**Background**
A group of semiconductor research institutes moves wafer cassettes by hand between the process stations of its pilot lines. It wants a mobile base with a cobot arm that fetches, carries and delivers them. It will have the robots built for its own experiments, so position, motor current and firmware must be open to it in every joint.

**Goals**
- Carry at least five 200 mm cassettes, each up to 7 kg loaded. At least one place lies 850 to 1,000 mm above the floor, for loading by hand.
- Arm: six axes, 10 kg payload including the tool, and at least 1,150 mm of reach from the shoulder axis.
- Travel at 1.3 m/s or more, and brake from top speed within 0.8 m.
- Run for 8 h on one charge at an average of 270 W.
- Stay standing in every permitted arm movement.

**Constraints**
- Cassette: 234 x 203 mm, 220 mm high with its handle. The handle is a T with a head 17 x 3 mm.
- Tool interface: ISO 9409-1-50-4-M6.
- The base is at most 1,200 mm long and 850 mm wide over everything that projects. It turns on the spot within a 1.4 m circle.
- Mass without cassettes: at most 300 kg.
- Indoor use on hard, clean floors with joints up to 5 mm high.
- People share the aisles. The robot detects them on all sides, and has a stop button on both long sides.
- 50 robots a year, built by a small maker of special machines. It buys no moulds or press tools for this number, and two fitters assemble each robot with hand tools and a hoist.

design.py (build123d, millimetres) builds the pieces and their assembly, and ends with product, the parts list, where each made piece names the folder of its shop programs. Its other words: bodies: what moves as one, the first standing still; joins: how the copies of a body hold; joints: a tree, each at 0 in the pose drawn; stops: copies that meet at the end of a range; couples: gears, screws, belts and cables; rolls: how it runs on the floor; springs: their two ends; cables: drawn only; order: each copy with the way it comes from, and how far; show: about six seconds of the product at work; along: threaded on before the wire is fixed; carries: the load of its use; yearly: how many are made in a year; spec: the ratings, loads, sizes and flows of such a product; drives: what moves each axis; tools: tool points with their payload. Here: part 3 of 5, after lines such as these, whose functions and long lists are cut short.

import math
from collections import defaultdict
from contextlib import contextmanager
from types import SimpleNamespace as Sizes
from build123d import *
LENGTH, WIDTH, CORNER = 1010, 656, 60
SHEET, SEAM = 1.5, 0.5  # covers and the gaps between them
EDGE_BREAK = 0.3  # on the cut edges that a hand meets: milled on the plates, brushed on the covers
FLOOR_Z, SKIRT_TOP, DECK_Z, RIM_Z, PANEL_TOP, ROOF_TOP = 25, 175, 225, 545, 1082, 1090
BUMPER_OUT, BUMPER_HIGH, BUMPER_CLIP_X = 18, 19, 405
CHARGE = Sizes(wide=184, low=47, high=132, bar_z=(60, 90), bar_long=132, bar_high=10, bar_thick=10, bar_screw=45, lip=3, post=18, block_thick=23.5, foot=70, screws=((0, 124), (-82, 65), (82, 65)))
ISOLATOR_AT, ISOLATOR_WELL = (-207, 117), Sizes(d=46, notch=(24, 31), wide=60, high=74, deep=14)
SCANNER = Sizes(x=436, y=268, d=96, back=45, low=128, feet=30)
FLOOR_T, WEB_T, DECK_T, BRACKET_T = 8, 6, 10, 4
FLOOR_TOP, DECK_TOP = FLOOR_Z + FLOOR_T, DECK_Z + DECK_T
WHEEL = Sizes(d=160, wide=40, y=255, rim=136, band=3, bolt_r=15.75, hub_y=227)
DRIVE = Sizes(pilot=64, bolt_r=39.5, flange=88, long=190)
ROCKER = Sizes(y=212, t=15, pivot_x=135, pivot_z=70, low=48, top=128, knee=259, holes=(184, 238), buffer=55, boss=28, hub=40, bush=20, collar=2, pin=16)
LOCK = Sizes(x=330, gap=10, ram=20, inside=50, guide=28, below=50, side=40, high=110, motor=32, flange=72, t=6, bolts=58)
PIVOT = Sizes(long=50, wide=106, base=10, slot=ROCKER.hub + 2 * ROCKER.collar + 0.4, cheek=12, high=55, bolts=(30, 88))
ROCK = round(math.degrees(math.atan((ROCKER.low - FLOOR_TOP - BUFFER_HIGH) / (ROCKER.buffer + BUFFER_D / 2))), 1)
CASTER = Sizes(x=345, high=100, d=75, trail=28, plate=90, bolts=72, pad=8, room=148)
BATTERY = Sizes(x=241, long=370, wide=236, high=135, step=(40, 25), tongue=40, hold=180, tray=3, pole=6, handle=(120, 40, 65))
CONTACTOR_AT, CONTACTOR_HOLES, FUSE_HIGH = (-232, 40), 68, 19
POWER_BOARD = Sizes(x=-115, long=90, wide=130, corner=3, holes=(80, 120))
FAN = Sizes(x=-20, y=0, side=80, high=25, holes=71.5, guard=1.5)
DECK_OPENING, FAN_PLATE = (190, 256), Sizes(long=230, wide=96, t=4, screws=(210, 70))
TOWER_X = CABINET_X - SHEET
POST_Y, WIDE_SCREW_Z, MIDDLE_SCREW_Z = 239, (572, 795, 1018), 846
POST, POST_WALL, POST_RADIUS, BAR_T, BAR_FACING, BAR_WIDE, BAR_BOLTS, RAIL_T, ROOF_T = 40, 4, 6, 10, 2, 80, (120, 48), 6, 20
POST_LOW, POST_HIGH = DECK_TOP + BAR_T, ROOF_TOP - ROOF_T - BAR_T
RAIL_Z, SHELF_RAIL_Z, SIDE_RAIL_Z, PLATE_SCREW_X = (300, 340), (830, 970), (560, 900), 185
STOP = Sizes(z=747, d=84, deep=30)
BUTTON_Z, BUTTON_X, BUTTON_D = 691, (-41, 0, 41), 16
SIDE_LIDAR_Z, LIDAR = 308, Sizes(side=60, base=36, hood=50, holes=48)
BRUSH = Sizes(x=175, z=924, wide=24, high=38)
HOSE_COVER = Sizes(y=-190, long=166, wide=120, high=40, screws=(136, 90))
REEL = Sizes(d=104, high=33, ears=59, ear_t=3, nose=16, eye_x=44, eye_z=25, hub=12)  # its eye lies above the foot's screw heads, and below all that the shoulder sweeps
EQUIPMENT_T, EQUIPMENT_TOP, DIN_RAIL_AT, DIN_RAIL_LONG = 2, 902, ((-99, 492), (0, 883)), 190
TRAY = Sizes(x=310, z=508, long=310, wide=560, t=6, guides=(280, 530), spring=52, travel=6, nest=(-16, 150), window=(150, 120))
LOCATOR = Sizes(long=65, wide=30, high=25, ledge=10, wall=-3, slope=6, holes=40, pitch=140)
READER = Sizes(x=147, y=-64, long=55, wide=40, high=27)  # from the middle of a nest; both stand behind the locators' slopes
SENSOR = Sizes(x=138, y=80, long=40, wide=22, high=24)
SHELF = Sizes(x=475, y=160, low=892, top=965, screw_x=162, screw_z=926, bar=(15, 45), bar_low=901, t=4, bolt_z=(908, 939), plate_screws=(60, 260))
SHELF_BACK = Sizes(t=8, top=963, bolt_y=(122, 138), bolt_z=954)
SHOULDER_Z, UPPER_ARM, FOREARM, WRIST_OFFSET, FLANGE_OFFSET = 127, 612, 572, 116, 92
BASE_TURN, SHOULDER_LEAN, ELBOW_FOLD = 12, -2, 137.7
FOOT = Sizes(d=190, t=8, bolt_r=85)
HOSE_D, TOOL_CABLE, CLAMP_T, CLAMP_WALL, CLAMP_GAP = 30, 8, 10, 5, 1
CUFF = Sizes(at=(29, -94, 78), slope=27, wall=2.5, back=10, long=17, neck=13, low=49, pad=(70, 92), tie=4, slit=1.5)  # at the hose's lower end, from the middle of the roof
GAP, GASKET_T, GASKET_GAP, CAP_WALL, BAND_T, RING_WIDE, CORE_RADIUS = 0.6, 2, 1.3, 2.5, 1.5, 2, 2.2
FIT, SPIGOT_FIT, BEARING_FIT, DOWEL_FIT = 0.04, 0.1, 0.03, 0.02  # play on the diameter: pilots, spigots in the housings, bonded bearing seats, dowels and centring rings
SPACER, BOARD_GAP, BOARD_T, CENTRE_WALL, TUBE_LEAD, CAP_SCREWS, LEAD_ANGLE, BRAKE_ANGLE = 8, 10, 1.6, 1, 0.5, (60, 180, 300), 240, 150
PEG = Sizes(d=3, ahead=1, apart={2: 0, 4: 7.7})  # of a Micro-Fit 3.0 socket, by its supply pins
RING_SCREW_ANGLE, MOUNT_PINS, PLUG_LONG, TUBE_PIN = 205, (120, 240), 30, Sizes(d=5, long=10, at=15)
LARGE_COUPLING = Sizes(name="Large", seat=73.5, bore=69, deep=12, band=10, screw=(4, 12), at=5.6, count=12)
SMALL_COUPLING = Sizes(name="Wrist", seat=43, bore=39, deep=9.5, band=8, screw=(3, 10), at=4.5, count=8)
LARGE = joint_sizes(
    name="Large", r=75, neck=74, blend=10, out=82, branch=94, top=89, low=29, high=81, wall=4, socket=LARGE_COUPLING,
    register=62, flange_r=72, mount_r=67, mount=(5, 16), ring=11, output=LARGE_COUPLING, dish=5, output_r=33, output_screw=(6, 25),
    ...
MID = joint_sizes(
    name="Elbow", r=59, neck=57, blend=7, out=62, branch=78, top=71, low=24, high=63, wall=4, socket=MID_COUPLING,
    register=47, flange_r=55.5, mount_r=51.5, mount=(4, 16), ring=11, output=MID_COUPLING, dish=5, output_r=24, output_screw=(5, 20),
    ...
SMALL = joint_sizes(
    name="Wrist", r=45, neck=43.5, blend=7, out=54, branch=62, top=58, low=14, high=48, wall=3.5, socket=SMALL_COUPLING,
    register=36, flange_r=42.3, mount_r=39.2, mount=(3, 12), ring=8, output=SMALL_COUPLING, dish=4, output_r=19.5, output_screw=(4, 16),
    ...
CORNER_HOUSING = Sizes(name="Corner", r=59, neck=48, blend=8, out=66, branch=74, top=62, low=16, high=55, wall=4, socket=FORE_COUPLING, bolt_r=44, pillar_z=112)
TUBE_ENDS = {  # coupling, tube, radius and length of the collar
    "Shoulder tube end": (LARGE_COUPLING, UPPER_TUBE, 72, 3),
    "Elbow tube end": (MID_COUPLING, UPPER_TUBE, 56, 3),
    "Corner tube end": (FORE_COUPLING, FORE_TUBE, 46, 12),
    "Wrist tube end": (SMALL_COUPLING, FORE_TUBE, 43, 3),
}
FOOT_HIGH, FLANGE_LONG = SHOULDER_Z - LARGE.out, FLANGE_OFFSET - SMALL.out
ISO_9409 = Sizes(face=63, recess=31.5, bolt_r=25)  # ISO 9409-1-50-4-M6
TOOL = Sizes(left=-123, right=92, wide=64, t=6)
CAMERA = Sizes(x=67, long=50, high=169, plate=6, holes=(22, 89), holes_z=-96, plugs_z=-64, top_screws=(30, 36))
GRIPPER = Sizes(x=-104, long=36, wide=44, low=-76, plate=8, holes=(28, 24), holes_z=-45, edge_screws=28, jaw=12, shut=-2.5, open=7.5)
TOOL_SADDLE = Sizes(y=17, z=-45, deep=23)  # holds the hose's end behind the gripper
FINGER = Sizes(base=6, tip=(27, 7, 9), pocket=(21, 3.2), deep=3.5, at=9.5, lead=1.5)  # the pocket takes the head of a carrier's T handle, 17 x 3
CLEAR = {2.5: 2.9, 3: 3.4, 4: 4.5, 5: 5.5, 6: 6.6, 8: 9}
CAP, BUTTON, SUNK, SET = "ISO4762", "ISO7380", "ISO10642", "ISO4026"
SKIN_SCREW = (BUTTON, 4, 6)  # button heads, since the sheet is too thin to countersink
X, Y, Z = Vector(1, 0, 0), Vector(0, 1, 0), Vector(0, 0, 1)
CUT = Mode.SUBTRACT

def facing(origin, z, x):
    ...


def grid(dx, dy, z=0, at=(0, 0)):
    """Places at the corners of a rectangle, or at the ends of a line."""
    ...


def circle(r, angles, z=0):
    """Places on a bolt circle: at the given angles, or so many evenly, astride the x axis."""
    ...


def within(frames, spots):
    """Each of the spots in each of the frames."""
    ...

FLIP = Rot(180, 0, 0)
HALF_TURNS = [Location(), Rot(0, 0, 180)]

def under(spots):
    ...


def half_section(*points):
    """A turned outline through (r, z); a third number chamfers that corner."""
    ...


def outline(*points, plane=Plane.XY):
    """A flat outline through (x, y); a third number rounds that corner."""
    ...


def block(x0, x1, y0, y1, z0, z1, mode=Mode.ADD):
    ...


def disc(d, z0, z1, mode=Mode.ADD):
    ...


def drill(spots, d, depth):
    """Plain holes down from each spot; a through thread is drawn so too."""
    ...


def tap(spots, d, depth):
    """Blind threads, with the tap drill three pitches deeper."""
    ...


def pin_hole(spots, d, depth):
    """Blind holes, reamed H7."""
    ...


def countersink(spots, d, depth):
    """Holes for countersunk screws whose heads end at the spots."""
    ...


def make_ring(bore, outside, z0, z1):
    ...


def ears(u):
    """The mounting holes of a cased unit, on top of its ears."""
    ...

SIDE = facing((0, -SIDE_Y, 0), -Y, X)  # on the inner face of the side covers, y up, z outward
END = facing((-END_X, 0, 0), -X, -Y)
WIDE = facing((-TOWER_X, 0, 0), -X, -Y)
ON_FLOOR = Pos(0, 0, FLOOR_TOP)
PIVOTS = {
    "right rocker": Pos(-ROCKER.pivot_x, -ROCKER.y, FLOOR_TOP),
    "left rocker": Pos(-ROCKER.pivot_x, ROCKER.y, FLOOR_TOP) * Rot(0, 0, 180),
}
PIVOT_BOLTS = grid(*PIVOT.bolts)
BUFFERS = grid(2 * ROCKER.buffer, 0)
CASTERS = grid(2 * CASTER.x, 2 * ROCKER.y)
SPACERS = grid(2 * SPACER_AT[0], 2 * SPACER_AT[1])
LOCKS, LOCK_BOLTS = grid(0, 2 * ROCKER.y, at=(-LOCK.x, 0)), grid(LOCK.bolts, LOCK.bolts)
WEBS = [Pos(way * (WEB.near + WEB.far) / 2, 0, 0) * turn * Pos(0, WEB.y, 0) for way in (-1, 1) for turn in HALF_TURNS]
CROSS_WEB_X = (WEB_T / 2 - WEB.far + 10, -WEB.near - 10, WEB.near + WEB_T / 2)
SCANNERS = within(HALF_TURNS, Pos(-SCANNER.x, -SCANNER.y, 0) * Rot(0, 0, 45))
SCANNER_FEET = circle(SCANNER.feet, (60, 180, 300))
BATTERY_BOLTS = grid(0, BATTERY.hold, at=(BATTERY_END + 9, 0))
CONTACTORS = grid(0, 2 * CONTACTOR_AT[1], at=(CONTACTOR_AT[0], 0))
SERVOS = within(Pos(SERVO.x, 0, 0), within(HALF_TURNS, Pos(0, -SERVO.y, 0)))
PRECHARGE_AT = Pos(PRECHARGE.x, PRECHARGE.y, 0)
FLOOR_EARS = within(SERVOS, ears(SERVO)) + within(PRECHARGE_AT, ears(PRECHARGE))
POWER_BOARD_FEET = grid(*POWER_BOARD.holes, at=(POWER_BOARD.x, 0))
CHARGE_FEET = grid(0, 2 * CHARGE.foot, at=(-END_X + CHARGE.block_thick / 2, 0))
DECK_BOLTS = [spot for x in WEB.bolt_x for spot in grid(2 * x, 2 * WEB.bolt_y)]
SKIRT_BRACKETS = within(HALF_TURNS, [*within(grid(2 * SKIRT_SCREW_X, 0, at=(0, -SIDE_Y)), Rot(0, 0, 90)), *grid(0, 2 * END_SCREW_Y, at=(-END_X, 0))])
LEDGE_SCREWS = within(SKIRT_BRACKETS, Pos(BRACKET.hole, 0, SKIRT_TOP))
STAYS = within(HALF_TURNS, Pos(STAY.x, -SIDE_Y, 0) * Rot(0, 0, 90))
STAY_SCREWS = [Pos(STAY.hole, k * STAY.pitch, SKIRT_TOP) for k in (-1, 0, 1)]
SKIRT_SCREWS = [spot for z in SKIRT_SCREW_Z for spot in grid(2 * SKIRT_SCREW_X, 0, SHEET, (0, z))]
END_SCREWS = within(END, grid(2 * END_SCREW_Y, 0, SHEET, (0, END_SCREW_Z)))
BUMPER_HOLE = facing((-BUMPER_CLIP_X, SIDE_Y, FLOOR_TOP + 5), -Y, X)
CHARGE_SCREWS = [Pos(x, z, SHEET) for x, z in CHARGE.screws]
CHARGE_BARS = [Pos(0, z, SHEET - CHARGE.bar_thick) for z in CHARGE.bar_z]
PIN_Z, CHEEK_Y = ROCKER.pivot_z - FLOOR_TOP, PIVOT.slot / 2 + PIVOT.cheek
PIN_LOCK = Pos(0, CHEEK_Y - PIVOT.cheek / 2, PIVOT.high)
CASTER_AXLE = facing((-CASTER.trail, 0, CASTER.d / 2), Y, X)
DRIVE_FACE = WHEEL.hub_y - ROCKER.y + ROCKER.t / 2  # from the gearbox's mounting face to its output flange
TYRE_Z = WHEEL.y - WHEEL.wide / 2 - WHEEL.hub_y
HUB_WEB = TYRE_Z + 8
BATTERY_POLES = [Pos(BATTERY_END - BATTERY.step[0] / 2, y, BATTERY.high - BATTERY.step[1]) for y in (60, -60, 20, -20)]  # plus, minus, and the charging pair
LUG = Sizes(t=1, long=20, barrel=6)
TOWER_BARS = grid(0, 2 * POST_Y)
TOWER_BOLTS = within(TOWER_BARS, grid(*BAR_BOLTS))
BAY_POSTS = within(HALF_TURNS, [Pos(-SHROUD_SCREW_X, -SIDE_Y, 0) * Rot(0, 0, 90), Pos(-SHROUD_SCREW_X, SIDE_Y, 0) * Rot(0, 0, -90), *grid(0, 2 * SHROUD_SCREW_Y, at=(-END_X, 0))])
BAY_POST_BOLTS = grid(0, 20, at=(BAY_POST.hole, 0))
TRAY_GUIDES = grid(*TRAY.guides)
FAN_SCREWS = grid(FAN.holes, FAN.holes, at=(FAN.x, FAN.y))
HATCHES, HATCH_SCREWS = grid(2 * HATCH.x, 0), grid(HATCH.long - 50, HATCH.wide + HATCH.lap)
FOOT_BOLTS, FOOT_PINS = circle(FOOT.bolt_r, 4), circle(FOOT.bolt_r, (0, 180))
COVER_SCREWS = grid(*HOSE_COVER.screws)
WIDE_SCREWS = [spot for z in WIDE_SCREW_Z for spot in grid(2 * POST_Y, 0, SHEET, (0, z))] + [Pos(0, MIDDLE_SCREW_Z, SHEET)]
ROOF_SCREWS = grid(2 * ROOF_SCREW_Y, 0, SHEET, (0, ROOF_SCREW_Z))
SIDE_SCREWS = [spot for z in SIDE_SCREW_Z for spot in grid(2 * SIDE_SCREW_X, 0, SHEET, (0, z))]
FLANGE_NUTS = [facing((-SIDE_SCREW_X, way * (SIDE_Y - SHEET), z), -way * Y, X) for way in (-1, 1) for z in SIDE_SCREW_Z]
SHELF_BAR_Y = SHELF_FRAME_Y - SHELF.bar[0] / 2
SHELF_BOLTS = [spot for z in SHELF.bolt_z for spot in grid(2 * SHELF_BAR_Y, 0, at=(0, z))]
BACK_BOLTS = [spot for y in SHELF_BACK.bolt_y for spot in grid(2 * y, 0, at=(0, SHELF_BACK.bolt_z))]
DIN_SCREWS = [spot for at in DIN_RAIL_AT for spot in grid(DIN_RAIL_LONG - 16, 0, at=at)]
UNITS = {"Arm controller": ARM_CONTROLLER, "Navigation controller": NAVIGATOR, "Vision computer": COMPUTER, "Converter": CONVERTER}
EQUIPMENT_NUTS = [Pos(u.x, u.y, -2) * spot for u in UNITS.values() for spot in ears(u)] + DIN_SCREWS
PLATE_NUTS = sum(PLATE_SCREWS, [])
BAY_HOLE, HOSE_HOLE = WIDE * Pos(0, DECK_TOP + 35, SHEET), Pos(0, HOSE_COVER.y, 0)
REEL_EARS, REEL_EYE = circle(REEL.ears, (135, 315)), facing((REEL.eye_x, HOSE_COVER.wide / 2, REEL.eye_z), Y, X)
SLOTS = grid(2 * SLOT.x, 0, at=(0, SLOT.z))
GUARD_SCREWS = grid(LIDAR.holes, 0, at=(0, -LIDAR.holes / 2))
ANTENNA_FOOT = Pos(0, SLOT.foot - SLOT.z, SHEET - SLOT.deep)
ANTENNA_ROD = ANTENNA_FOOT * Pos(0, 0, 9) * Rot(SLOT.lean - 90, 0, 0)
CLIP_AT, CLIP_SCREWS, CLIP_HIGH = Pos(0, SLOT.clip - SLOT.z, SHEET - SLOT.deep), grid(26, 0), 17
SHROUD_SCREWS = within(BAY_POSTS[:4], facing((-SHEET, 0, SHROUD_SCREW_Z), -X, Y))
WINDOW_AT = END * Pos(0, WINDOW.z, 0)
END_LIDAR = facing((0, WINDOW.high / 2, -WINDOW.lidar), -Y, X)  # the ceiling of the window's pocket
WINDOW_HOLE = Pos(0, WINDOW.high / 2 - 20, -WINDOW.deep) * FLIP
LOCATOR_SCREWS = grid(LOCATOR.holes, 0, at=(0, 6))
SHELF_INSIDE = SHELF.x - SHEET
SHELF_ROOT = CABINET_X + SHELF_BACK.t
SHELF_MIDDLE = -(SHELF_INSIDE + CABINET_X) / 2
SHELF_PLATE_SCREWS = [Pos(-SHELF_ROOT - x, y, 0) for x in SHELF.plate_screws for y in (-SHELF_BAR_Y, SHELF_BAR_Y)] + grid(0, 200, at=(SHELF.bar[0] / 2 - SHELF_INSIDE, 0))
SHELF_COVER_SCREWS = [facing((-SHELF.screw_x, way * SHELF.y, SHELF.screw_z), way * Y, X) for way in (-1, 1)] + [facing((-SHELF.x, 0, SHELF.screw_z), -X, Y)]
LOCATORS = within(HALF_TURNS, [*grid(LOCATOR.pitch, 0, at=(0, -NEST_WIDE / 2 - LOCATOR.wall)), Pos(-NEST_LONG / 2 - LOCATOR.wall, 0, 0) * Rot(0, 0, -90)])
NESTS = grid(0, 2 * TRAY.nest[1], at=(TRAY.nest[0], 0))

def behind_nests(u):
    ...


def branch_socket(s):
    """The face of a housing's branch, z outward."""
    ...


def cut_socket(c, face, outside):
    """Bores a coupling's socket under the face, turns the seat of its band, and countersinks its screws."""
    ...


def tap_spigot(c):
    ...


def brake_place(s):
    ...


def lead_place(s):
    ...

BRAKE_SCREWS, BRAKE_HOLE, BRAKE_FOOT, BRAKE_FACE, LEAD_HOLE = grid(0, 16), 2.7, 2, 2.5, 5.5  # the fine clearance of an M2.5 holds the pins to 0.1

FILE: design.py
def make_foot():
    """Four M8 and two 8 mm pins on a 170 circle; z = 0 is the face of its socket."""
    c, low, step = LARGE_COUPLING, -FOOT_HIGH, -LARGE_COUPLING.band - RING_WIDE
    with BuildPart() as foot:
        revolve(half_section((c.bore - 3.5, low), (FOOT.d / 2, low, 0.5), (FOOT.d / 2, low + FOOT.t, 1), (LARGE.neck + 1, low + FOOT.t), (LARGE.neck + 1, step, EDGE_BREAK),
                             (c.seat, step), (c.seat, 0), (c.bore - 3.5, 0)), Axis.Z)
        cut_socket(c, Location(), FOOT.d / 2)
        drill(within(Pos(0, 0, low + FOOT.t), FOOT_BOLTS), CLEAR[8], FOOT.t)
        drill(within(Pos(0, 0, low + FOOT.t), FOOT_PINS), 8.05, FOOT.t)
    return foot.part


FLANGE_BOLTS, FLANGE_PIN = circle(ISO_9409.bolt_r, 4), Pos(0, ISO_9409.bolt_r, 0)
TOOL_SOCKET = facing((0, -SMALL.neck - 0.5, -19), -Y, X)
FLANGE_FLOOR = 14.5 - FLANGE_LONG
TOOL_BOARD = Sizes(r=34, flat=25, lift=3, screws=circle(25, (0, 180)), pegs=4.7)
TOOL_PLUGS = {"arm": (0, 24), "socket": (0, -19)}  # on the tool board; both face -y


def make_tool_flange():
    """Its face is ISO 9409-1-50-4-M6."""
    c, low, r = SMALL_COUPLING, -FLANGE_LONG, SMALL.neck + 0.5
    with BuildPart() as flange:
        revolve(half_section((0, low + 6), (ISO_9409.recess / 2, low + 6), (ISO_9409.recess / 2, low, 0.5), (ISO_9409.face / 2, low, 0.5), (ISO_9409.face / 2, low + 7), (r, low + 7, 2), (r, 0), (c.bore - 3.5, 0), (c.bore - 3.5, FLANGE_FLOOR), (0, FLANGE_FLOOR)), Axis.Z)
        cut_socket(c, Location(), r + 1)
        tap(under(within(Pos(0, 0, low), FLANGE_BOLTS)), 6, 8.5)
        pin_hole(under([Pos(0, 0, low) * FLANGE_PIN]), 6, 7)
        drill([TOOL_SOCKET], 8, 10)  # M8 x 1
        tap(within(Pos(0, 0, FLANGE_FLOOR), TOOL_BOARD.screws), 3, 6.5)
    return flange.part


def make_tool_board():
    """Makes the tool's switched 24 V, and its inputs and outputs; its flat faces the socket"""
    b = TOOL_BOARD
    with BuildPart() as board:
        disc(2 * b.r, 0, BOARD_T)
        block(-b.r, b.r, -b.r - 1, -b.flat, 0, BOARD_T, CUT)
        drill(within(Pos(0, 0, BOARD_T), b.screws), 3.2, BOARD_T)
        drill(grid(b.pegs, 0, BOARD_T, TOOL_PLUGS["arm"]), PEG.d, BOARD_T)
    return board.part


def make_tool_socket():
    with BuildPart() as socket:
        revolve(half_section((0, -8), (4, -8), (4, 0), (5.5, 0), (5.5, 2), (4, 2), (4, 6), (3, 6), (3, 3), (0, 3)), Axis.Z)
    return socket.part


def tube_pin(name):
    """Where the pin that clocks a tube end enters the tube's far side, in the end's own frame"""
    _, tube, _, long = TUBE_ENDS[name]
    return facing((tube.pins * tube.d / 2, 0, long + TUBE_PIN.at), X * tube.pins, Y)


def make_tube_end(name):
    """A spigot, a collar and a plug that is bonded and pinned into the tube; z = 0 is the socket's face"""
    c, tube, collar, long = TUBE_ENDS[name]
    r, plug = c.bore - SPIGOT_FIT / 2, (tube.seat - 0.16) / 2
    bore = min(plug - 3.5, c.bore - c.screw[1] - 1)
    inside = [(plug - 3.5, 2), (bore, 2)] if bore < plug - 3.5 else []
    with BuildPart() as end:
        revolve(half_section((bore, 0.5 - c.deep), (r, 0.5 - c.deep, 0.5), (r, 0), (collar, 0), (collar, long, 0.5), (plug, long), (plug, long + PLUG_LONG, 1), (plug - 3.5, long + PLUG_LONG), *inside), Axis.Z)
        drill([tube_pin(name)], TUBE_PIN.d, tube.wall + 5)
        tap_spigot(c)
    return end.part


def make_arm_tube(tube):
    """Both ends are bored for their plugs, and the two pin holes lie in one line."""
    with BuildPart() as arm:
        add(make_ring(tube.d - 2 * tube.wall, tube.d, tube.start, tube.end))
        drill([Pos(0, 0, tube.end), Pos(0, 0, tube.start) * FLIP], tube.seat, PLUG_LONG + 1)
        drill([facing((0, tube.d / 2, z), Y, X) for z in (tube.start + TUBE_PIN.at, tube.end - TUBE_PIN.at)], TUBE_PIN.d, tube.wall + 1)
    return arm.part


def hose_x(tube):
    """From a tube's axis to the hose's."""
    return tube.d / 2 + CLAMP_WALL + 3 + HOSE_D / 2


def clamp_screws(d, at=0):
    """Where the screws of a clamp round diameter d pass its split, looking along +x."""
    return [facing((at, way * (d / 2 + CLAMP_WALL + 5), 0), X, Y) for way in (-1, 1)]


EAR = 10


def half_clamp(d, gap):
    """Half a ring with two ears, on the +x side of the split. On a tube the gap lets the screws squeeze."""
    with BuildSketch() as half:
        Circle(d / 2 + CLAMP_WALL)
        RectangleRounded(2 * EAR + gap, d + 2 * CLAMP_WALL + 20, 2)
        Circle(d / 2, mode=CUT)
        split(bisect_by=Plane.YZ.offset(gap / 2))
        fillet([v for v in half.vertices() if abs(v.X - EAR - gap / 2) < 0.01 and abs(v.Y) < d / 2 + CLAMP_WALL], 2.5)
    return half.sketch


def make_clamp_strap(d, gap):
    with BuildPart() as strap:
        extrude(half_clamp(d, gap), CLAMP_T / 2, both=True)
        drill(clamp_screws(d, EAR + gap / 2), CLEAR[4], EAR)
    return strap.part


def make_clamp_saddle(tube):
    """Half a ring on the tube, back to back with half a ring for the hose."""
    x = hose_x(tube)
    with BuildPart() as saddle:
        extrude(half_clamp(tube.d, CLAMP_GAP), CLAMP_T / 2, both=True)
        block(tube.d / 2 + 1, x - HOSE_D / 2 - 0.5, -12, 12, -CLAMP_T / 2, CLAMP_T / 2)
        extrude(Pos(x, 0, 0) * Rot(0, 0, 180) * half_clamp(HOSE_D, 0), CLAMP_T / 2, both=True)
        drill(clamp_screws(tube.d, EAR + CLAMP_GAP / 2) + clamp_screws(HOSE_D, x), 4, EAR)
    return saddle.part


CUFF_AXIS = Pos(*CUFF.at) * Rot(0, CUFF.slope - 90, 0)  # z up the hose


def make_hose_cuff():
    """Ends the hose, and turns its cable down. It is slit below: a tie in each groove draws it shut on hose and cable."""
    c, (x, y, z) = CUFF, CUFF.at
    r, neck, bore = HOSE_D / 2 + c.wall, c.neck / 2, TOOL_CABLE / 2
    groove = lambda r, z: [(r, z), (r - 0.7, z), (r - 0.7, z + c.tie), (r, z + c.tie)]
    with BuildPart() as cuff:
        extrude(outline((x - 2, y + 12), (x + 11, y + 10), (66, -52, 20), (74, -27), (60, -22), (40, -56), plane=Plane.XY.offset(c.pad[0])), c.pad[1] - c.pad[0])
        disc(2 * LARGE.r + SPIGOT_FIT, *c.pad, CUT)
        with Locations(CUFF_AXIS):
            add(Solid.revolve(half_section((0, -c.back), (r, -c.back, 2), *groove(r, c.long - c.tie - 2), (r, c.long), (0, c.long)), 360, Axis.Z))
        with Locations((x, y, 0)):
            add(Solid.revolve(half_section((0, c.low), (neck, c.low), *groove(neck, c.low + 3), (neck, z), (0, z)), 360, Axis.Z))
            add(Solid.revolve(half_section((0, c.low), (bore + 1, c.low), (bore, c.low + 3), (bore, z), (0, z)), 360, Axis.Z), mode=CUT)
            block(-2 * r, neck + 1, -c.slit / 2, c.slit / 2, c.low, z, CUT)
        with Locations(CUFF_AXIS):
            disc(HOSE_D, c.wall - c.back, c.long, CUT)
    return cuff.part


# ================================================================ tool; z = 0 is the flange's face
CAMERA_Y = -TOOL.wide / 2 + CAMERA.plate
CAMERA_SCREWS = within(facing((CAMERA.x + 2, CAMERA_Y, CAMERA.holes_z), -Y, X), grid(*CAMERA.holes))
CAMERA_TOP_SCREWS = grid(*CAMERA.top_screws, -TOOL.t, (CAMERA.x, 3))
CAMERA_PLUGS = within(facing((CAMERA.x - CAMERA.long / 2, 3, CAMERA.plugs_z), -X, Y), [Pos(18 * k, 0, 0) for k in (-1, 0, 1)])
GRIPPER_BACK = GRIPPER.x + GRIPPER.long / 2
GRIPPER_SCREWS = within(facing((GRIPPER_BACK, 0, GRIPPER.holes_z), X, Y), grid(*GRIPPER.holes))
GRIPPER_EDGE_SCREWS = grid(0, GRIPPER.edge_screws, at=(GRIPPER_BACK + GRIPPER.plate / 2, 0))
TOOL_EYE = facing((GRIPPER_BACK + GRIPPER.plate + TOOL_SADDLE.deep, TOOL_SADDLE.y, TOOL_SADDLE.z), Y, X)
GRIPPER_PLUG = facing((GRIPPER.x - 6, -GRIPPER.wide / 2, -24), -Y, X)
JAWS = within(Pos(GRIPPER.x, 0, GRIPPER.low), HALF_TURNS)
FINGER_SCREWS = grid(20, 0, -GRIPPER.jaw, (0, 15))


def make_tool_plate():
    """Its spigot, pin and four screws fit ISO 9409-1-50-4-M6."""
    with BuildPart() as plate:
        block(TOOL.left, TOOL.right, -TOOL.wide / 2, TOOL.wide / 2, -TOOL.t, 0)
        disc(ISO_9409.recess - FIT, 0, 3)
        countersink(under(within(Pos(0, 0, -TOOL.t), FLANGE_BOLTS)), 6, TOOL.t)
        drill([FLANGE_PIN], 6.05, TOOL.t)
        countersink(GRIPPER_EDGE_SCREWS + within(CAMERA_TOP_SCREWS, Pos(0, 0, TOOL.t)), 4, TOOL.t)
    return plate.part


def make_camera_plate():
    """Guards the camera's side."""
    with BuildPart() as plate:
        block(CAMERA.x - CAMERA.long / 2, CAMERA.x + CAMERA.long / 2, -TOOL.wide / 2, CAMERA_Y, -TOOL.t - CAMERA.high + 3, -TOOL.t - SEAM)
        countersink(within(CAMERA_SCREWS, Pos(0, 0, CAMERA.plate)), 4, CAMERA.plate)
    return plate.part


def make_camera():
    x0, x1, top = CAMERA.x - CAMERA.long / 2, CAMERA.x + CAMERA.long / 2, -TOOL.t
    low = top - CAMERA.high
    with BuildPart() as camera:
        block(x0, x1, CAMERA_Y, TOOL.wide / 2, low, top)
        fillet(camera.edges().filter_by(Axis.X), 4)
        with Locations(*[(x0, y, 0) for y in (-15, -3, 9, 21)]):  # cooling fins
            block(0, 5, -3.5, 3.5, low + 8, CAMERA.plugs_z - 14, CUT)
            block(0, 5, -3.5, 3.5, CAMERA.plugs_z + 14, top - 8, CUT)
        drill([facing((x1, 3, z), X, Y) for z in (top - 30, top - CAMERA.high / 2, low + 30)], 26, 2)  # lenses and projector
        drill(CAMERA_SCREWS + CAMERA_TOP_SCREWS, 4, 8)
        drill(CAMERA_PLUGS, 12, 8)
    return camera.part


def make_camera_plug():
    with BuildPart() as plug:
        revolve(half_section((0, -7), (6, -7), (6, 0), (8.5, 0), (8.5, 4), (7, 4), (7, 12, 1), (4, 12), (4, 8), (0, 8)), Axis.Z)
    return plug.part


def make_gripper_plate():
    with BuildPart() as plate:
        block(GRIPPER_BACK, GRIPPER_BACK + GRIPPER.plate, -GRIPPER.wide / 2, GRIPPER.wide / 2, GRIPPER.low, -TOOL.t)
        countersink(within(GRIPPER_SCREWS, Pos(0, 0, GRIPPER.plate)), 4, GRIPPER.plate)
        tap(within(Pos(0, 0, -TOOL.t), GRIPPER_EDGE_SCREWS), 4, 7)
        drill(within(TOOL_EYE, clamp_screws(HOSE_D, -TOOL_SADDLE.deep)), 4, GRIPPER.plate)
    return plate.part


def make_tool_saddle():
    """With a hose strap it clamps the hose's end to the gripper plate, so that no pull reaches a plug"""
    with BuildPart() as saddle:
        with BuildSketch():
            RectangleRounded(TOOL_SADDLE.deep, HOSE_D + 2 * (CLAMP_WALL + EAR), 2, align=(Align.MAX, Align.CENTER))
            Circle(HOSE_D / 2, mode=CUT)
        extrude(amount=CLAMP_T / 2, both=True)
        drill(clamp_screws(HOSE_D), CLEAR[4], TOOL_SADDLE.deep)
    return saddle.part


def make_gripper():
    x, y, low = GRIPPER.x, GRIPPER.wide / 2, GRIPPER.low
    with BuildPart() as gripper:
        block(x - GRIPPER.long / 2, GRIPPER_BACK, -y, y, low, -TOOL.t - 1)
        chamfer(gripper.edges().filter_by(Axis.Z), 2)
        block(x - 6.05, x + 6.05, -y, y, low, low + 3, CUT)  # the jaws' T-slot
        block(x - 10.05, x + 10.05, -y, y, low + 2.95, low + 8.05, CUT)
        drill(GRIPPER_SCREWS, 4, 8)
        drill(within([facing((x, -y, -46), -Y, X), facing((x - GRIPPER.long / 2, 0, -46), -X, Y)], grid(20, 20) + grid(20, 0)), 3, 4)
        with Locations(GRIPPER_PLUG):
            disc(11, 0, 8)
    return gripper.part


def make_jaw():
    """Slides along y; its rack lies beside the other jaw's."""
    with BuildPart() as jaw:
        block(-17, 17, 3, 21, -GRIPPER.jaw, -0.05)
        block(-6, 6, 3, 21, -0.05, 3)
        block(-10, 10, 3, 21, 3, 8)
        block(0.5, 5, -13, 21, 3.5, 7.5)
        block(-5.3, -0.2, 3, 21, 3.2, 7.8, CUT)
        drill(under(FINGER_SCREWS), 3, 8)
    return jaw.part


def make_finger():
    """The handle's head hangs on the pocket's ledge, is shut in at both ends, and is led in by a chamfer all round"""
    top, (long, thick, high), face = -GRIPPER.jaw, FINGER.tip, 3
    root, mouth = top - FINGER.base, Plane(facing((0, face, top - FINGER.at), -Y, X))
    with BuildPart() as finger:
        block(-17, 17, face, 21, root, top)
        block(-long / 2, long / 2, face, face + thick, root - high, root)
        with BuildSketch(mouth):
            SlotOverall(*FINGER.pocket)
        extrude(amount=-FINGER.deep, mode=CUT)
        chamfer(finger.faces().sort_by(Axis.Y)[0].inner_wires()[0].edges(), FINGER.lead)
        countersink(under(within(Pos(0, 0, -FINGER.base), FINGER_SCREWS)), 3, FINGER.base)
    return finger.part


# ================================================================ places, in the order of assembly
places, bodies, screws, dowels = defaultdict(list), defaultdict(list, frame=[]), {}, {}
order, joins, joints, stops, couples, springs, drives, wheels = [], [], [], [], [], [], [], []
benches = [order]


def numbers(vector):
    return [round(v, 4) for v in vector]


def z_of(spot):
    return Plane(spot).z_dir


def copy_of(piece, body, spot):
    places[piece].append(spot)
    bodies[body].append(f"{piece}-{len(places[piece])}")
    return bodies[body][-1]


def put(names, way, travel, further=()):
    moves = {"path": [numbers(move) for move in (way * travel, *further)]} if further else {"from": numbers(way), "travel": travel}
    benches[-1].append({"put": names, **moves})


def fit(piece, body, spots, way=1, travel=60, further=()):
    """Puts copies in. They come from the direction way, or along their own +z (1) or -z (-1); further moves lead on to the outside."""
    names, steps = [], defaultdict(list)
    for spot in spots if isinstance(spots, list) else [spots]:
        names.append(copy_of(piece, body, spot))
        steps[tuple(numbers(way if isinstance(way, Vector) else z_of(spot) * way))].append(names[-1])
    for direction, some in steps.items():
        put(some, Vector(direction), travel, further)
    return names if isinstance(spots, list) else names[0]


def fit_unit(spot, way, travel, *parts):
    """Puts in the parts of one bought unit, each (piece, body)."""
    names = [copy_of(piece, body, spot) for piece, body in parts]
    put(names, way, travel)
    return names


def stretch_on(piece, body, spot):
    """A rubber ring is pulled open, and let go in its seat."""
    benches[-1].append({"put": [copy_of(piece, body, spot)], "in_place": "opened"})
    return bodies[body][-1]


def screw(standard, d, length, body, spots, travel=0, further=()):
    piece = {CAP: "Cap", BUTTON: "Button", SUNK: "Countersunk", SET: "Set"}[standard] + f" screw M{d}x{length}"
    screws[piece] = f"{standard} M{d}x{length}"
    return fit(piece, body, spots, 1, travel or length + 2, further)


def join(how, names, others):
    """Joins each of the names to the other, or to its own one of the others."""
    names = names if isinstance(names, list) else [names]
    joins.extend([a, b, how] for a, b in zip(names, others if isinstance(others, list) else [others] * len(names)))


def clinch(d, spots, sheet):
    join("press", fit(f"Clinch nut M{d}", "frame", spots, travel=10), sheet)  # the sheet flows into their groove


def dowel(d, long, body, middles, seat):
    """Drives dowels in along their own z. They are m6 in H7, drawn at their nominal size"""
    dowels[f"Dowel {d}x{long}"] = f"ISO2338 {d}x{long}"
    join("press", fit(f"Dowel {d}x{long}", body, within(middles, Pos(0, 0, -long / 2)), travel=long + 20), seat)


def line_hole(bush, body, spot, wall):
    join("press", fit(bush, body, spot, travel=25), wall)


@contextmanager
def group(name, way, travel, further=()):
    """What is put in within it is built aside first."""
    benches.append([])
    yield
    order.append({"group": name, "steps": benches.pop()})
    put(["@" + name], way, travel, further)


def hinge(name, on, moves, spot, **more):
    joints.append({"name": name, "type": "hinge", "on": on, "moves": moves, "at": numbers(spot.position), "axis": numbers(z_of(spot)), **more})


def lifted(z, spots):
    return within(Pos(0, 0, z), spots)


HOME = Location()

# ---------------------------------------------------------------- the welded frame
floor = fit("Floor plate", "frame", ON_FLOOR)
webs = fit("Side web", "frame", WEBS, travel=200)
cross_webs = fit("Cross web", "frame", [facing((x, 0, 0), X, Y) for x in CROSS_WEB_X], Z, 220)
join("weld", webs + cross_webs + fit("Skirt bracket", "frame", SKIRT_BRACKETS) + fit("Caster bridge", "frame", CASTERS[2:]), floor)  # MIG fillets
join("weld", [cross_webs[k] for k in (0, 0, 1, 1, 2, 2)], [webs[k] for k in (0, 1, 0, 1, 2, 3)])
fit("Deck spacer", "frame", within(ON_FLOOR, SPACERS))
screw(BUTTON, 8, 20, "frame", under(lifted(FLOOR_Z, SPACERS)))


# ---------------------------------------------------------------- rockers, wheels and casters
def fit_caster(body, foot):
    caster = f"caster {len(places['Caster plate']) + 1}"
    parts = [copy_of("Caster plate", body, foot), copy_of("Caster fork", f"{caster} fork", foot), copy_of("Caster wheel", f"{caster} wheel", foot * CASTER_AXLE)]
    put(parts, -Z, CASTER.high)
    screw(CAP, 6, 12, body, under(within(foot, grid(CASTER.bolts, CASTER.bolts, CASTER.high - 5))))
    hinge(f"{caster} swivel", body, f"{caster} fork", foot * Pos(0, 0, 85))
    hinge(f"{caster} roll", f"{caster} fork", f"{caster} wheel", foot * CASTER_AXLE)
    wheels.append([f"{caster} roll", parts[2]])

for (rocker, pivot), foot, out in zip(PIVOTS.items(), CASTERS, (-Y, Y)):
    buffers = fit("Buffer", "frame", within(Pos(pivot.position), BUFFERS))
    fit("Pivot block", "frame", pivot)
    screw(CAP, 6, 16, "frame", within(pivot * Pos(0, 0, PIVOT.base), PIVOT_BOLTS))
    plate = facing((0, pivot.position.Y, 0), Y, -X)
    eye = plate * Pos(ROCKER.pivot_x, ROCKER.pivot_z, 0)
    axle = facing(Vector(0, 0, WHEEL.d / 2) + out * (ROCKER.y - ROCKER.t / 2), out, Z.cross(out))
    hub, wheel = axle * Pos(0, 0, DRIVE_FACE), rocker.replace("rocker", "wheel")
    with group(rocker, Z, 220):
        beam = fit("Side rocker", rocker, plate)
        boss = fit("Rocker boss", rocker, eye)
        join("weld", [boss, fit("Caster pad", rocker, foot * Pos(0, 0, CASTER.high), -Z)], beam)
        join("press", fit("Pivot bush", rocker, within([eye, eye * FLIP], Pos(0, 0, ROCKER.hub / 2))), boss)
        fit_caster(rocker, foot)
        motor = fit_unit(axle, -out, 60, ("Wheel drive", rocker), ("Wheel drive output", wheel))
        screw(CAP, 5, 20, rocker, within(axle, circle(DRIVE.bolt_r, 6, ROCKER.t)))
        with group(wheel, out, 40):
            rim = fit("Wheel hub", wheel, hub)
            band, tyre = fit_unit(hub * Pos(0, 0, TYRE_Z), out, 60, ("Tyre band", wheel), ("Tyre", wheel))
        screw(CAP, 5, 25, wheel, within(hub, circle(WHEEL.bolt_r, 6, HUB_WEB)))
        join("glue", band, rim)  # retaining compound
        hinge(wheel, rocker, wheel, facing(hub.position, Y, X))
        wheels.append([wheel, tyre])
        drives.append({"joint": wheel, "by": motor, "rated": 28, "peak": 80, "speed": 1075, "brake": True})  # 1.9 N m x 16, less 8 %; 1.5 m/s
    fit("Pivot pin", "frame", pivot * facing((0, -CHEEK_Y, PIN_Z), -Y, X), travel=2 * CHEEK_Y + 2)
    screw(SET, 5, 8, "frame", pivot * PIN_LOCK * Pos(0, 0, PIN_Z + (ROCKER.pin - FIT) / 2 + 8 - PIVOT.high))
    hinge(rocker, "frame", rocker, eye, range=[-ROCK, ROCK], holds_by="load")  # the floor under its two wheels sets it
    stops += [{"joint": rocker, "at": at, "between": [beam, buffer]} for at, buffer in zip((-ROCK, ROCK), buffers)]
for foot in CASTERS[2:]:
    fit_caster("frame", foot)

# ---------------------------------------------------------------- power parts, scanners and skirts
fit("Wheel amplifier", "frame", within(ON_FLOOR, SERVOS), travel=200)
fit("Precharge resistor", "frame", ON_FLOOR * PRECHARGE_AT, travel=200)
screw(CAP, 4, 8, "frame", within(ON_FLOOR, FLOOR_EARS))
fit("Contactor", "frame", within(ON_FLOOR, CONTACTORS), travel=200)
screw(CAP, 4, 10, "frame", lifted(FLOOR_TOP + 4, within(CONTACTORS, grid(CONTACTOR_HOLES, 0))))
fit("Short spacer", "frame", within(ON_FLOOR, POWER_BOARD_FEET))
POWER_BOARD_AT = Pos(POWER_BOARD.x, 0, FLOOR_TOP + SPACER)
fit("Power board", "frame", POWER_BOARD_AT, travel=200)
screw(CAP, 3, 6, "frame", within(POWER_BOARD_AT, grid(*POWER_BOARD.holes, BOARD_T)))
FUSES = within(ON_FLOOR, lifted(BATTERY.pole, BATTERY_POLES[::2]))
with group("battery", X, LENGTH / 2):
    fit("Battery", "frame", ON_FLOOR)
    for piece, spot in zip(("Main fuse", "Charge fuse"), FUSES):
        fit(piece, "frame", spot)
screw(CAP, 6, 10, "frame", lifted(FLOOR_TOP + BATTERY.tray, BATTERY_BOLTS))
LUGS = [END * bar * FLIP * Pos(0, 0, CHARGE.post) * turn for bar, turn in zip(CHARGE_BARS, HALF_TURNS)]  # minus, plus
with group("charging contacts", Z, 150):
    fit("Charge block", "frame", END)
    fit("Charge bar", "frame", within(END, CHARGE_BARS))
    screw(CAP, 4, 20, "frame", under(within(END, [spot for z in CHARGE.bar_z for spot in grid(2 * CHARGE.bar_screw, 0, -CHARGE.block_thick, (0, z))])))
    fit("Terminal post", "frame", under(within(END, CHARGE_BARS)), travel=25)
    fit("Ring lug", "frame", LUGS, travel=10)
    screw(CAP, 4, 8, "frame", within(LUGS, Pos(0, 0, LUG.t)))
screw(SUNK, 5, 20, "frame", under(lifted(FLOOR_Z, CHARGE_FEET)))
with group("ledge and waist", Z, 80):
    ledge = fit("Ledge", "frame", Pos(0, 0, SKIRT_TOP - SHEET))
    join("weld", fit("Waist", "frame", lifted(SKIRT_TOP, HALF_TURNS)), ledge)  # stitched from inside
    fit("Ledge stay", "frame", STAYS, -1)
    screw(*SKIN_SCREW, "frame", within(STAYS, STAY_SCREWS))
screw(*SKIN_SCREW, "frame", LEDGE_SCREWS)
for k, corner in enumerate(SCANNERS):
    with group(f"scanner {k + 1}", -Plane(corner).x_dir, 160):
        fit("Safety scanner", "frame", corner * Pos(0, 0, SCANNER.low))
        fit("Scanner post", "frame", under(within(corner * Pos(0, 0, SCANNER.low), SCANNER_FEET)))
screw(SUNK, 5, 16, "frame", under(lifted(FLOOR_Z, within(SCANNERS, SCANNER_FEET))))
ISOLATOR = END * Pos(*ISOLATOR_AT, -ISOLATOR_WELL.deep)
for turn, piece in zip(HALF_TURNS, ("Charging end skirt", "End skirt")):
    out = z_of(turn * END)
    with group(piece.lower(), out, 160):
        skirt = fit(piece, "frame", turn)
        if piece == "Charging end skirt":
            join("weld", fit("Isolator pocket", "frame", END * Pos(*ISOLATOR_AT, 0), -1), skirt)
            fit("Isolator knob", "frame", ISOLATOR * Pos(0, 0, SHEET))
            fit("Isolator", "frame", ISOLATOR, -1, 25)
        line_hole("Bumper bush", "frame", turn * BUMPER_HOLE, skirt)
        join("glue", fit("Bumper", "frame", turn, out, 160), skirt)
        join("glue", fit("Bumper clip", "frame", turn * Pos(-BUMPER_CLIP_X, WIDTH / 2, FLOOR_Z) * Rot(0, 0, 180)), f"Bumper-{len(places['Bumper'])}")
    screw(*SKIN_SCREW, "frame", within(turn, END_SCREWS))
fit("Charge cover", "frame", END)
screw(BUTTON, 4, 10, "frame", within(END, CHARGE_SCREWS))
SIDES, WIDES = within(HALF_TURNS, SIDE), within(HALF_TURNS, WIDE)
fit("Side skirt", "frame", SIDES)
screw(*SKIN_SCREW, "frame", within(SIDES, SKIRT_SCREWS))

# ---------------------------------------------------------------- deck, tower and controls
BAYS = within(HALF_TURNS, Pos(-TRAY.x, 0, 0))
PILLAR_LONG = TRAY.z - TRAY.spring - DECK_TOP
with group("deck", Z, 60):
    fit("Deck", "frame", Pos(0, 0, DECK_TOP))
    fit("Tray pillar", "frame", lifted(DECK_TOP, within(BAYS, TRAY_GUIDES)))
    screw(SUNK, 6, 20, "frame", under(lifted(DECK_Z, within(BAYS, TRAY_GUIDES))))
screw(CAP, 6, 16, "frame", lifted(DECK_TOP, DECK_BOLTS))
screw(SUNK, 8, 20, "frame", lifted(DECK_TOP, SPACERS))
LOCK_NAMES = ["right lock", "left lock"]
for k, (lock, spot) in enumerate(zip(LOCK_NAMES, lifted(DECK_TOP, LOCKS)), 1):
    jack = fit_unit(spot, Z, DECK_TOP - ROCKER.top, ("Rocker lock", "frame"), ("Lock ram", lock))
    screw(CAP, 5, 16, "frame", within(spot, lifted(LOCK.t, LOCK_BOLTS)))
    joints.append({"name": lock, "type": "slide", "on": "frame", "moves": lock, "at": numbers(spot.position), "axis": [0, 0, -1], "range": [0, LOCK.gap]})  # on a level floor
    stops += [{"joint": lock, "at": 0, "between": jack[::-1]}, {"joint": lock, "at": LOCK.gap, "between": [jack[1], f"Side rocker-{k}"]}]
    drives.append({"joint": lock, "by": jack, "rated": 200, "peak": 200, "speed": 20, "brake": True})  # its screw locks itself
FAN_Z = DECK_TOP + FAN_PLATE.t
fit("Fan plate", "frame", Pos(0, 0, FAN_Z))
screw(CAP, 4, 12, "frame", grid(*FAN_PLATE.screws, FAN_Z))
for piece, z in (("Fan guard", 0), ("Fan", FAN.guard), ("Fan guard", FAN.guard + FAN.high)):
    fit(piece, "frame", Pos(FAN.x, FAN.y, FAN_Z + z))
screw(CAP, 4, 35, "frame", lifted(FAN_Z + FAN.high + 2 * FAN.guard, FAN_SCREWS))
with group("tower", Z, 320):
    feet = fit("Tower bar", "frame", under(lifted(POST_LOW, TOWER_BARS)), Z)
    posts = fit("Tower post", "frame", within(HALF_TURNS, grid(0, 2 * POST_Y, POST_LOW, (POST / 2 - TOWER_X, 0))))
    pairs = [(posts[0], posts[3]), (posts[1], posts[2])]
    join("weld", posts, [feet[k] for k in (0, 1, 1, 0)])
    for spot, pair in zip(TOWER_BARS, pairs):
        for z in SIDE_RAIL_Z:
            way = Y * math.copysign(1, spot.position.Y)
            join("weld", list(pair), fit("Tower rail", "frame", spot * facing((POST - TOWER_X, 0, z), X, Z), way))
    for face, pair in zip(WIDES, (posts[:2], posts[2:])):
        for piece in ("Low rail", "Shelf rail"):
            join("weld", pair, fit(piece, "frame", face))
    heads = fit("Tower bar", "frame", lifted(POST_HIGH, TOWER_BARS))
    join("weld", posts, [heads[k] for k in (0, 1, 1, 0)])
for bar, way in zip(TOWER_BARS, (-Y, Y)):
    screw(CAP, 8, 20, "frame", within(bar, grid(*BAR_BOLTS, POST_LOW)), 60, [way * 200])
CONTROLS = facing((TOWER_X - RAIL_T - EQUIPMENT_T, 0, 0), -X, -Y)
RAILS = [CONTROLS * Pos(*at, 0) for at in DIN_RAIL_AT]
RAIL_UNITS = {
    "Safety controller": Sizes(rail=0, x=-44, wide=74, high=110), "Speed monitor": Sizes(rail=0, x=6, wide=23, high=110), "Network switch": Sizes(rail=0, x=45, wide=50, high=90),
    "Circuit protector": Sizes(rail=1, x=-48, wide=64, high=90), "Input module": Sizes(rail=1, x=9, wide=46, high=70), "Wireless client": Sizes(rail=1, x=55, wide=40, high=80),
}
with group("controls", -X, 10, [Z * 800]):
    plate = fit("Equipment plate", "frame", CONTROLS)
    clinch(4, under(within(CONTROLS, lifted(-EQUIPMENT_T, EQUIPMENT_NUTS))) + within(CONTROLS, PLATE_NUTS), plate)
    for piece, u in UNITS.items():
        fit(piece, "frame", CONTROLS * Pos(u.x, u.y, 0))
        screw(CAP, 4, 6, "frame", within(CONTROLS * Pos(u.x, u.y, 0), ears(u)))
    for k, spot in enumerate(RAILS):
        with group(f"rail {k + 1}", -X, 60):
            rail = fit("DIN rail", "frame", spot)
            join("clamp", [fit(piece, "frame", spot * Pos(u.x, 0, 0), -Y, DIN_RAIL_LONG) for piece, u in RAIL_UNITS.items() if u.rail == k], rail)
    screw(BUTTON, 4, 6, "frame", within(CONTROLS * Pos(0, 0, 1), DIN_SCREWS))
screw(SUNK, 4, 12, "frame", within(WIDES[1], PLATE_NUTS))
line_hole("Roof bush", "frame", Pos(0, 0, ROOF_TOP) * HOSE_HOLE, fit("Roof", "frame", Pos(0, 0, ROOF_TOP)))
screw(CAP, 8, 20, "frame", under(lifted(POST_HIGH, TOWER_BOLTS)))

# ---------------------------------------------------------------- cabinet panels, shelves and bays
for k, (turn, face, bay) in enumerate(zip(HALF_TURNS, WIDES, BAYS), 1):
    out = z_of(face)
    with group(f"wide panel {k}", out, 19, [Z * (ROOF_TOP - DECK_TOP)]):
        panel = fit("Wide panel", "frame", turn)
        clinch(4, within(turn, FLANGE_NUTS), panel)
        line_hole("Bay bush", "frame", turn * BAY_HOLE, panel)
        join("snap", fit("Brush plate", "frame", face * Pos(BRUSH.x, BRUSH.z, SHEET)), panel)
    screw(*SKIN_SCREW, "frame", within(face, WIDE_SCREWS))
    screw(BUTTON, 4, 10, "frame", within(face, ROOF_SCREWS))
    fit("Hatch cover", "frame", lifted(DECK_TOP, HATCHES[k - 1]))
    screw(BUTTON, 4, 10, "frame", lifted(DECK_TOP + SHEET, within(HATCHES[k - 1], HATCH_SCREWS)))
    with group(f"shelf {k}", out, 60):
        fit("Shelf plate", "frame", turn * Pos(0, 0, SHELF.bar_low))
        fit("Shelf bar", "frame", within(turn, grid(0, 2 * SHELF_BAR_Y, SHELF.bar_low, (-SHELF_ROOT, 0))))
        fit("Shelf back", "frame", face * Pos(0, 0, SHEET), -1)
        screw(SUNK, 5, 20, "frame", under(within(face, lifted(SHEET, SHELF_BOLTS))))
        fit("Shelf front", "frame", turn * Pos(SHELF.bar[0] / 2 - SHELF_INSIDE, 0, SHELF.bar_low))
        screw(SUNK, 4, 12, "frame", under(within(turn, lifted(SHELF.bar_low - SHELF.t, SHELF_PLATE_SCREWS))))
        spots = within(turn * Pos(SHELF_MIDDLE, 0, SHELF.bar_low), LOCATORS)
        fit("Locator", "frame", spots)
        screw(SUNK, 4, 16, "frame", within(spots, lifted(LOCATOR.ledge, LOCATOR_SCREWS)))
    screw(CAP, 6, 16, "frame", within(face, lifted(SHEET + SHELF_BACK.t, BACK_BOLTS)))
    fit("Shelf cover", "frame", turn, out, 350)
    screw(*SKIN_SCREW, "frame", within(turn, SHELF_COVER_SCREWS))
    fit("Bay post", "frame", BAY_POSTS[4 * k - 4 : 4 * k])
    screw(CAP, 5, 10, "frame", within(BAY_POSTS[4 * k - 4 : 4 * k], lifted(DECK_TOP + BRACKET_T, BAY_POST_BOLTS)))
    tray, top, guides = f"tray {k}", bay * Pos(0, 0, TRAY.z + TRAY.t), within(bay, lifted(TRAY.z - TRAY.spring, TRAY_GUIDES))
    for spring, spot in zip(fit("Tray spring", "frame", guides), guides):
        springs.append({"copy": spring, "from": ["frame", numbers(spot.position)], "to": [tray, numbers(spot.position + Z * TRAY.spring)]})
    with group(tray, Z, 110):
        plate = fit("Tray", tray, top)
        bushes = fit("Tray bush", tray, within(top, TRAY_GUIDES))
        join("press", bushes, plate)
        fit("Locator", tray, within(top, within(NESTS, LOCATORS)))
        screw(SUNK, 4, 16, tray, within(within(top, within(NESTS, LOCATORS)), lifted(LOCATOR.ledge, LOCATOR_SCREWS)))
        for piece, u in (("Tag reader", READER), ("Presence sensor", SENSOR)):
            fit(piece, tray, within(top, behind_nests(u)))
            screw(CAP, 4, 8, tray, within(within(top, behind_nests(u)), ears(u)))
    pins = fit("Guide screw", "frame", guides, travel=130)
    joints.append({"name": tray, "type": "slide", "on": "frame", "moves": tray, "at": numbers(top.position), "axis": [0, 0, 1], "range": [-TRAY.travel, 0]})
    stops += [{"joint": tray, "at": 0, "between": [bushes[0], pins[0]]}, {"joint": tray, "at": -TRAY.travel, "between": [bushes[0], f"Tray pillar-{4 * k - 3}"]}]
    window = turn * WINDOW_AT
    with group(f"shroud {k}", out, 400):
        shroud = fit("Shroud", "frame", turn)
        rim, pocket = fit("Shroud rim", "frame", turn * Pos(0, 0, RIM_Z - SHEET)), fit("Window pocket", "frame", window, -1)
        join("weld", [rim, pocket], shroud)  # TIG, ground flush
        line_hole("Window bush", "frame", window * WINDOW_HOLE, pocket)
        fit("Lidar", "frame", window * END_LIDAR * Pos(0, 0, LIDAR.base), out, 90)
        screw(CAP, 3, 8, "frame", under(within(window * END_LIDAR, grid(40, 0, -SHEET))))
    screw(*SKIN_SCREW, "frame", within(turn, SHROUD_SCREWS))
for k, side in enumerate(SIDES, 1):
    stop, slots, lidar = side * Pos(0, STOP.z, 0), within(side, SLOTS), side * Pos(0, SIDE_LIDAR_Z, 0)
    with group(f"side panel {k}", z_of(side), 100):
        panel = fit("Side panel", "frame", side)
        pockets = fit("Antenna pocket", "frame", slots, -1)
        join("weld", pockets + [fit("Stop well", "frame", stop, -1)], panel)
        for slot, pocket in zip(slots, pockets):
            clinch(3, under(within(slot * CLIP_AT, lifted(-SHEET, CLIP_SCREWS))), pocket)
        fit("Stop collar", "frame", stop * Pos(0, 0, -STOP.deep))
        fit("Stop button", "frame", stop * Pos(0, 0, 2 - STOP.deep))
        fit("Stop contacts", "frame", stop * Pos(0, 0, -STOP.deep - 3), -1)
        switches = [side * Pos(x, BUTTON_Z, 0) for x in BUTTON_X]
        fit("Push button", "frame", within(switches[::2], Pos(0, 0, SHEET)))
        fit("Key switch", "frame", switches[1] * Pos(0, 0, SHEET))
        fit("Switch nut", "frame", under(switches))
        for slot in slots:
            with group(f"antenna {len(places['Antenna']) + 1}", z_of(side), 40):
                fit("Antenna", "frame", slot)
                fit("Antenna clip", "frame", slot, z_of(slot * ANTENNA_ROD), 70)
        screw(CAP, 3, 20, "frame", within(within(slots, CLIP_AT), lifted(CLIP_HIGH, CLIP_SCREWS)))
        fit("Antenna nut", "frame", under(within(slots, ANTENNA_FOOT * Pos(0, 0, -SHEET))))
        fit("Lidar", "frame", lidar, -1)
        with group(f"guard {k}", z_of(side), 70):
            guard = fit("Lidar guard", "frame", lidar * Pos(0, 0, SHEET))
            join("press", fit("Insert", "frame", under(within(lidar * Pos(0, 0, SHEET), GUARD_SCREWS)), travel=10), guard)  # knurled, and melted in
        screw(CAP, 3, 45, "frame", under(within(lidar, lifted(-LIDAR.base, GUARD_SCREWS))))
    screw(*SKIN_SCREW, "frame", within(side, SIDE_SCREWS))
COVER = Pos(0, HOSE_COVER.y, ROOF_TOP)
fit("Cable reel", "frame", COVER)
screw(CAP, 4, 10, "frame", within(COVER, lifted(REEL.ear_t, REEL_EARS)))
fit("Hose cover", "frame", COVER)
screw(CAP, 4, 12, "frame", within(COVER, lifted(4, COVER_SCREWS)))

# ---------------------------------------------------------------- the arm's links and joints
ARM = Pos(0, 0, ROOF_TOP) * Rot(0, 0, BASE_TURN)  # -x points the way the arm reaches, y along the shoulder's axis
UPPER = ARM * Pos(0, LARGE.branch + LARGE.out, SHOULDER_Z) * Rot(0, -SHOULDER_LEAN, 0)  # z along the tube
FORE = UPPER * Pos(0, -MID.out - CORNER_HOUSING.out, UPPER_ARM) * Rot(0, -ELBOW_FOLD, 0)
WRIST = FORE * Pos(0, WRIST_OFFSET, FOREARM) * Rot(0, SHOULDER_LEAN + ELBOW_FOLD - 90, 0)
HOUSINGS = [
    ARM * facing((0, 0, FOOT_HIGH), Z, Y),
    UPPER * facing((0, -LARGE.out, 0), Y, Z),
    UPPER * facing((0, -MID.out, UPPER_ARM), Y, -Z),
    FORE * facing((0, SMALL.out, FOREARM), -Y, -Z),
    WRIST * facing((0, 0, SMALL.out), -Z, -Y),
    WRIST * facing((-SMALL.out, 0, WRIST_OFFSET), X, -Z),
]
CORNER_AT = FORE * facing((0, CORNER_HOUSING.out, 0), -Y, Z)
SIZES = [LARGE, LARGE, MID, SMALL, SMALL, SMALL]
BRANCHES = [housing * branch_socket(s) for housing, s in zip(HOUSINGS, SIZES)]
OUTPUTS = [Pos(HOUSINGS[0].position), BRANCHES[0], CORNER_AT * FLIP, BRANCHES[4], BRANCHES[5], Pos(HOUSINGS[5].position)]
HAND = OUTPUTS[5] * Pos(0, 0, -FLANGE_LONG)
AXES = ["base", "shoulder", "elbow", "wrist 1", "wrist 2", "wrist 3"]
LINKS = ["frame", "shoulder", "upper arm", "forearm", "wrist 1", "wrist 2", "hand"]
# The arm's own limits; the elbow's is where it meets itself. In use its safety limits keep it off the cabinet, and for the hose's sake hold wrist 1 to -240..0,
# wrist 2 to 0..180 and wrist 3 to -90..90: there the shortest way round the wrist is 600 at most, and the hose's loop is 680 long
RANGES = [[-360, 360], [-360, 360], [round(-160 - ELBOW_FOLD), round(160 - ELBOW_FOLD)], [-360, 360], [-360, 360], [-360, 360]]


def housed_and_output(k):
    """The links that carry joint k's housing and its output: at base and shoulder the housing is the one that moves."""
    return (LINKS[k + 1], LINKS[k]) if k < 2 else (LINKS[k], LINKS[k + 1])


def build_motor(k):
    s, at, fixed, rotor = SIZES[k], HOUSINGS[k], housed_and_output(k)[0], f"{AXES[k]} rotor"
    part = lambda name, body, z=0, way=1: fit(f"{s.name} {name}", body, at * Pos(0, 0, z), way, 80)
    bearing = lambda z: fit_unit(at * Pos(0, 0, z), z_of(at), 60, (f"{s.name} rotor bearing outer", fixed), (f"{s.name} rotor bearing inner", rotor))
    case = part("motor case", fixed)
    join("press", part("lip seal", fixed, way=-1), case)
    front = bearing(s.front_z)
    stator = part("stator", fixed)
    shaft = part("rotor shaft", rotor, way=-1)
    magnets = part("rotor", rotor)
    rear = bearing(s.rear_z)
    flange = part("rear flange", fixed)
    fit("Long spacer", fixed, within(at, circle(s.bolt_r, CAP_SCREWS, s.rear_top)))
    part("brake washer", rotor, s.star_z)
    star, washer = part("brake star", f"{AXES[k]} star", s.star_z), part("brake washer", rotor, s.spring_z)
    part("brake spring", rotor, s.spring_z)
    join("snap", part("circlip", rotor, s.clip_z), shaft)
    encoder = part("motor encoder", rotor, s.shaft_top)
    join("press", [front[1], rear[1]], shaft)
    join("glue", [front[0], rear[0], stator, magnets, encoder], [case, flange, case, shaft, shaft])  # retaining compound
    fit("Motor header", fixed, at * lead_place(s))
    fit("Brake solenoid", fixed, at * brake_place(s))
    screw(CAP, 2.5, 6, fixed, within([at * lead_place(s), at * brake_place(s)], lifted(BRAKE_FOOT, BRAKE_SCREWS)))
    cam = part("wave generator", rotor, way=-1)
    screw(CAP, 3, s.wave_screw, rotor, under(within(at, circle(s.wave_r, 3, s.gear_top - s.wave))))
    join("press", part("tube seal", rotor, way=-1), cam)
    drives.append({"joint": AXES[k], "by": [stator, magnets], "rated": s.rated, "peak": s.peak, "speed": s.speed, "brake": True})
    return cam, [washer, star]
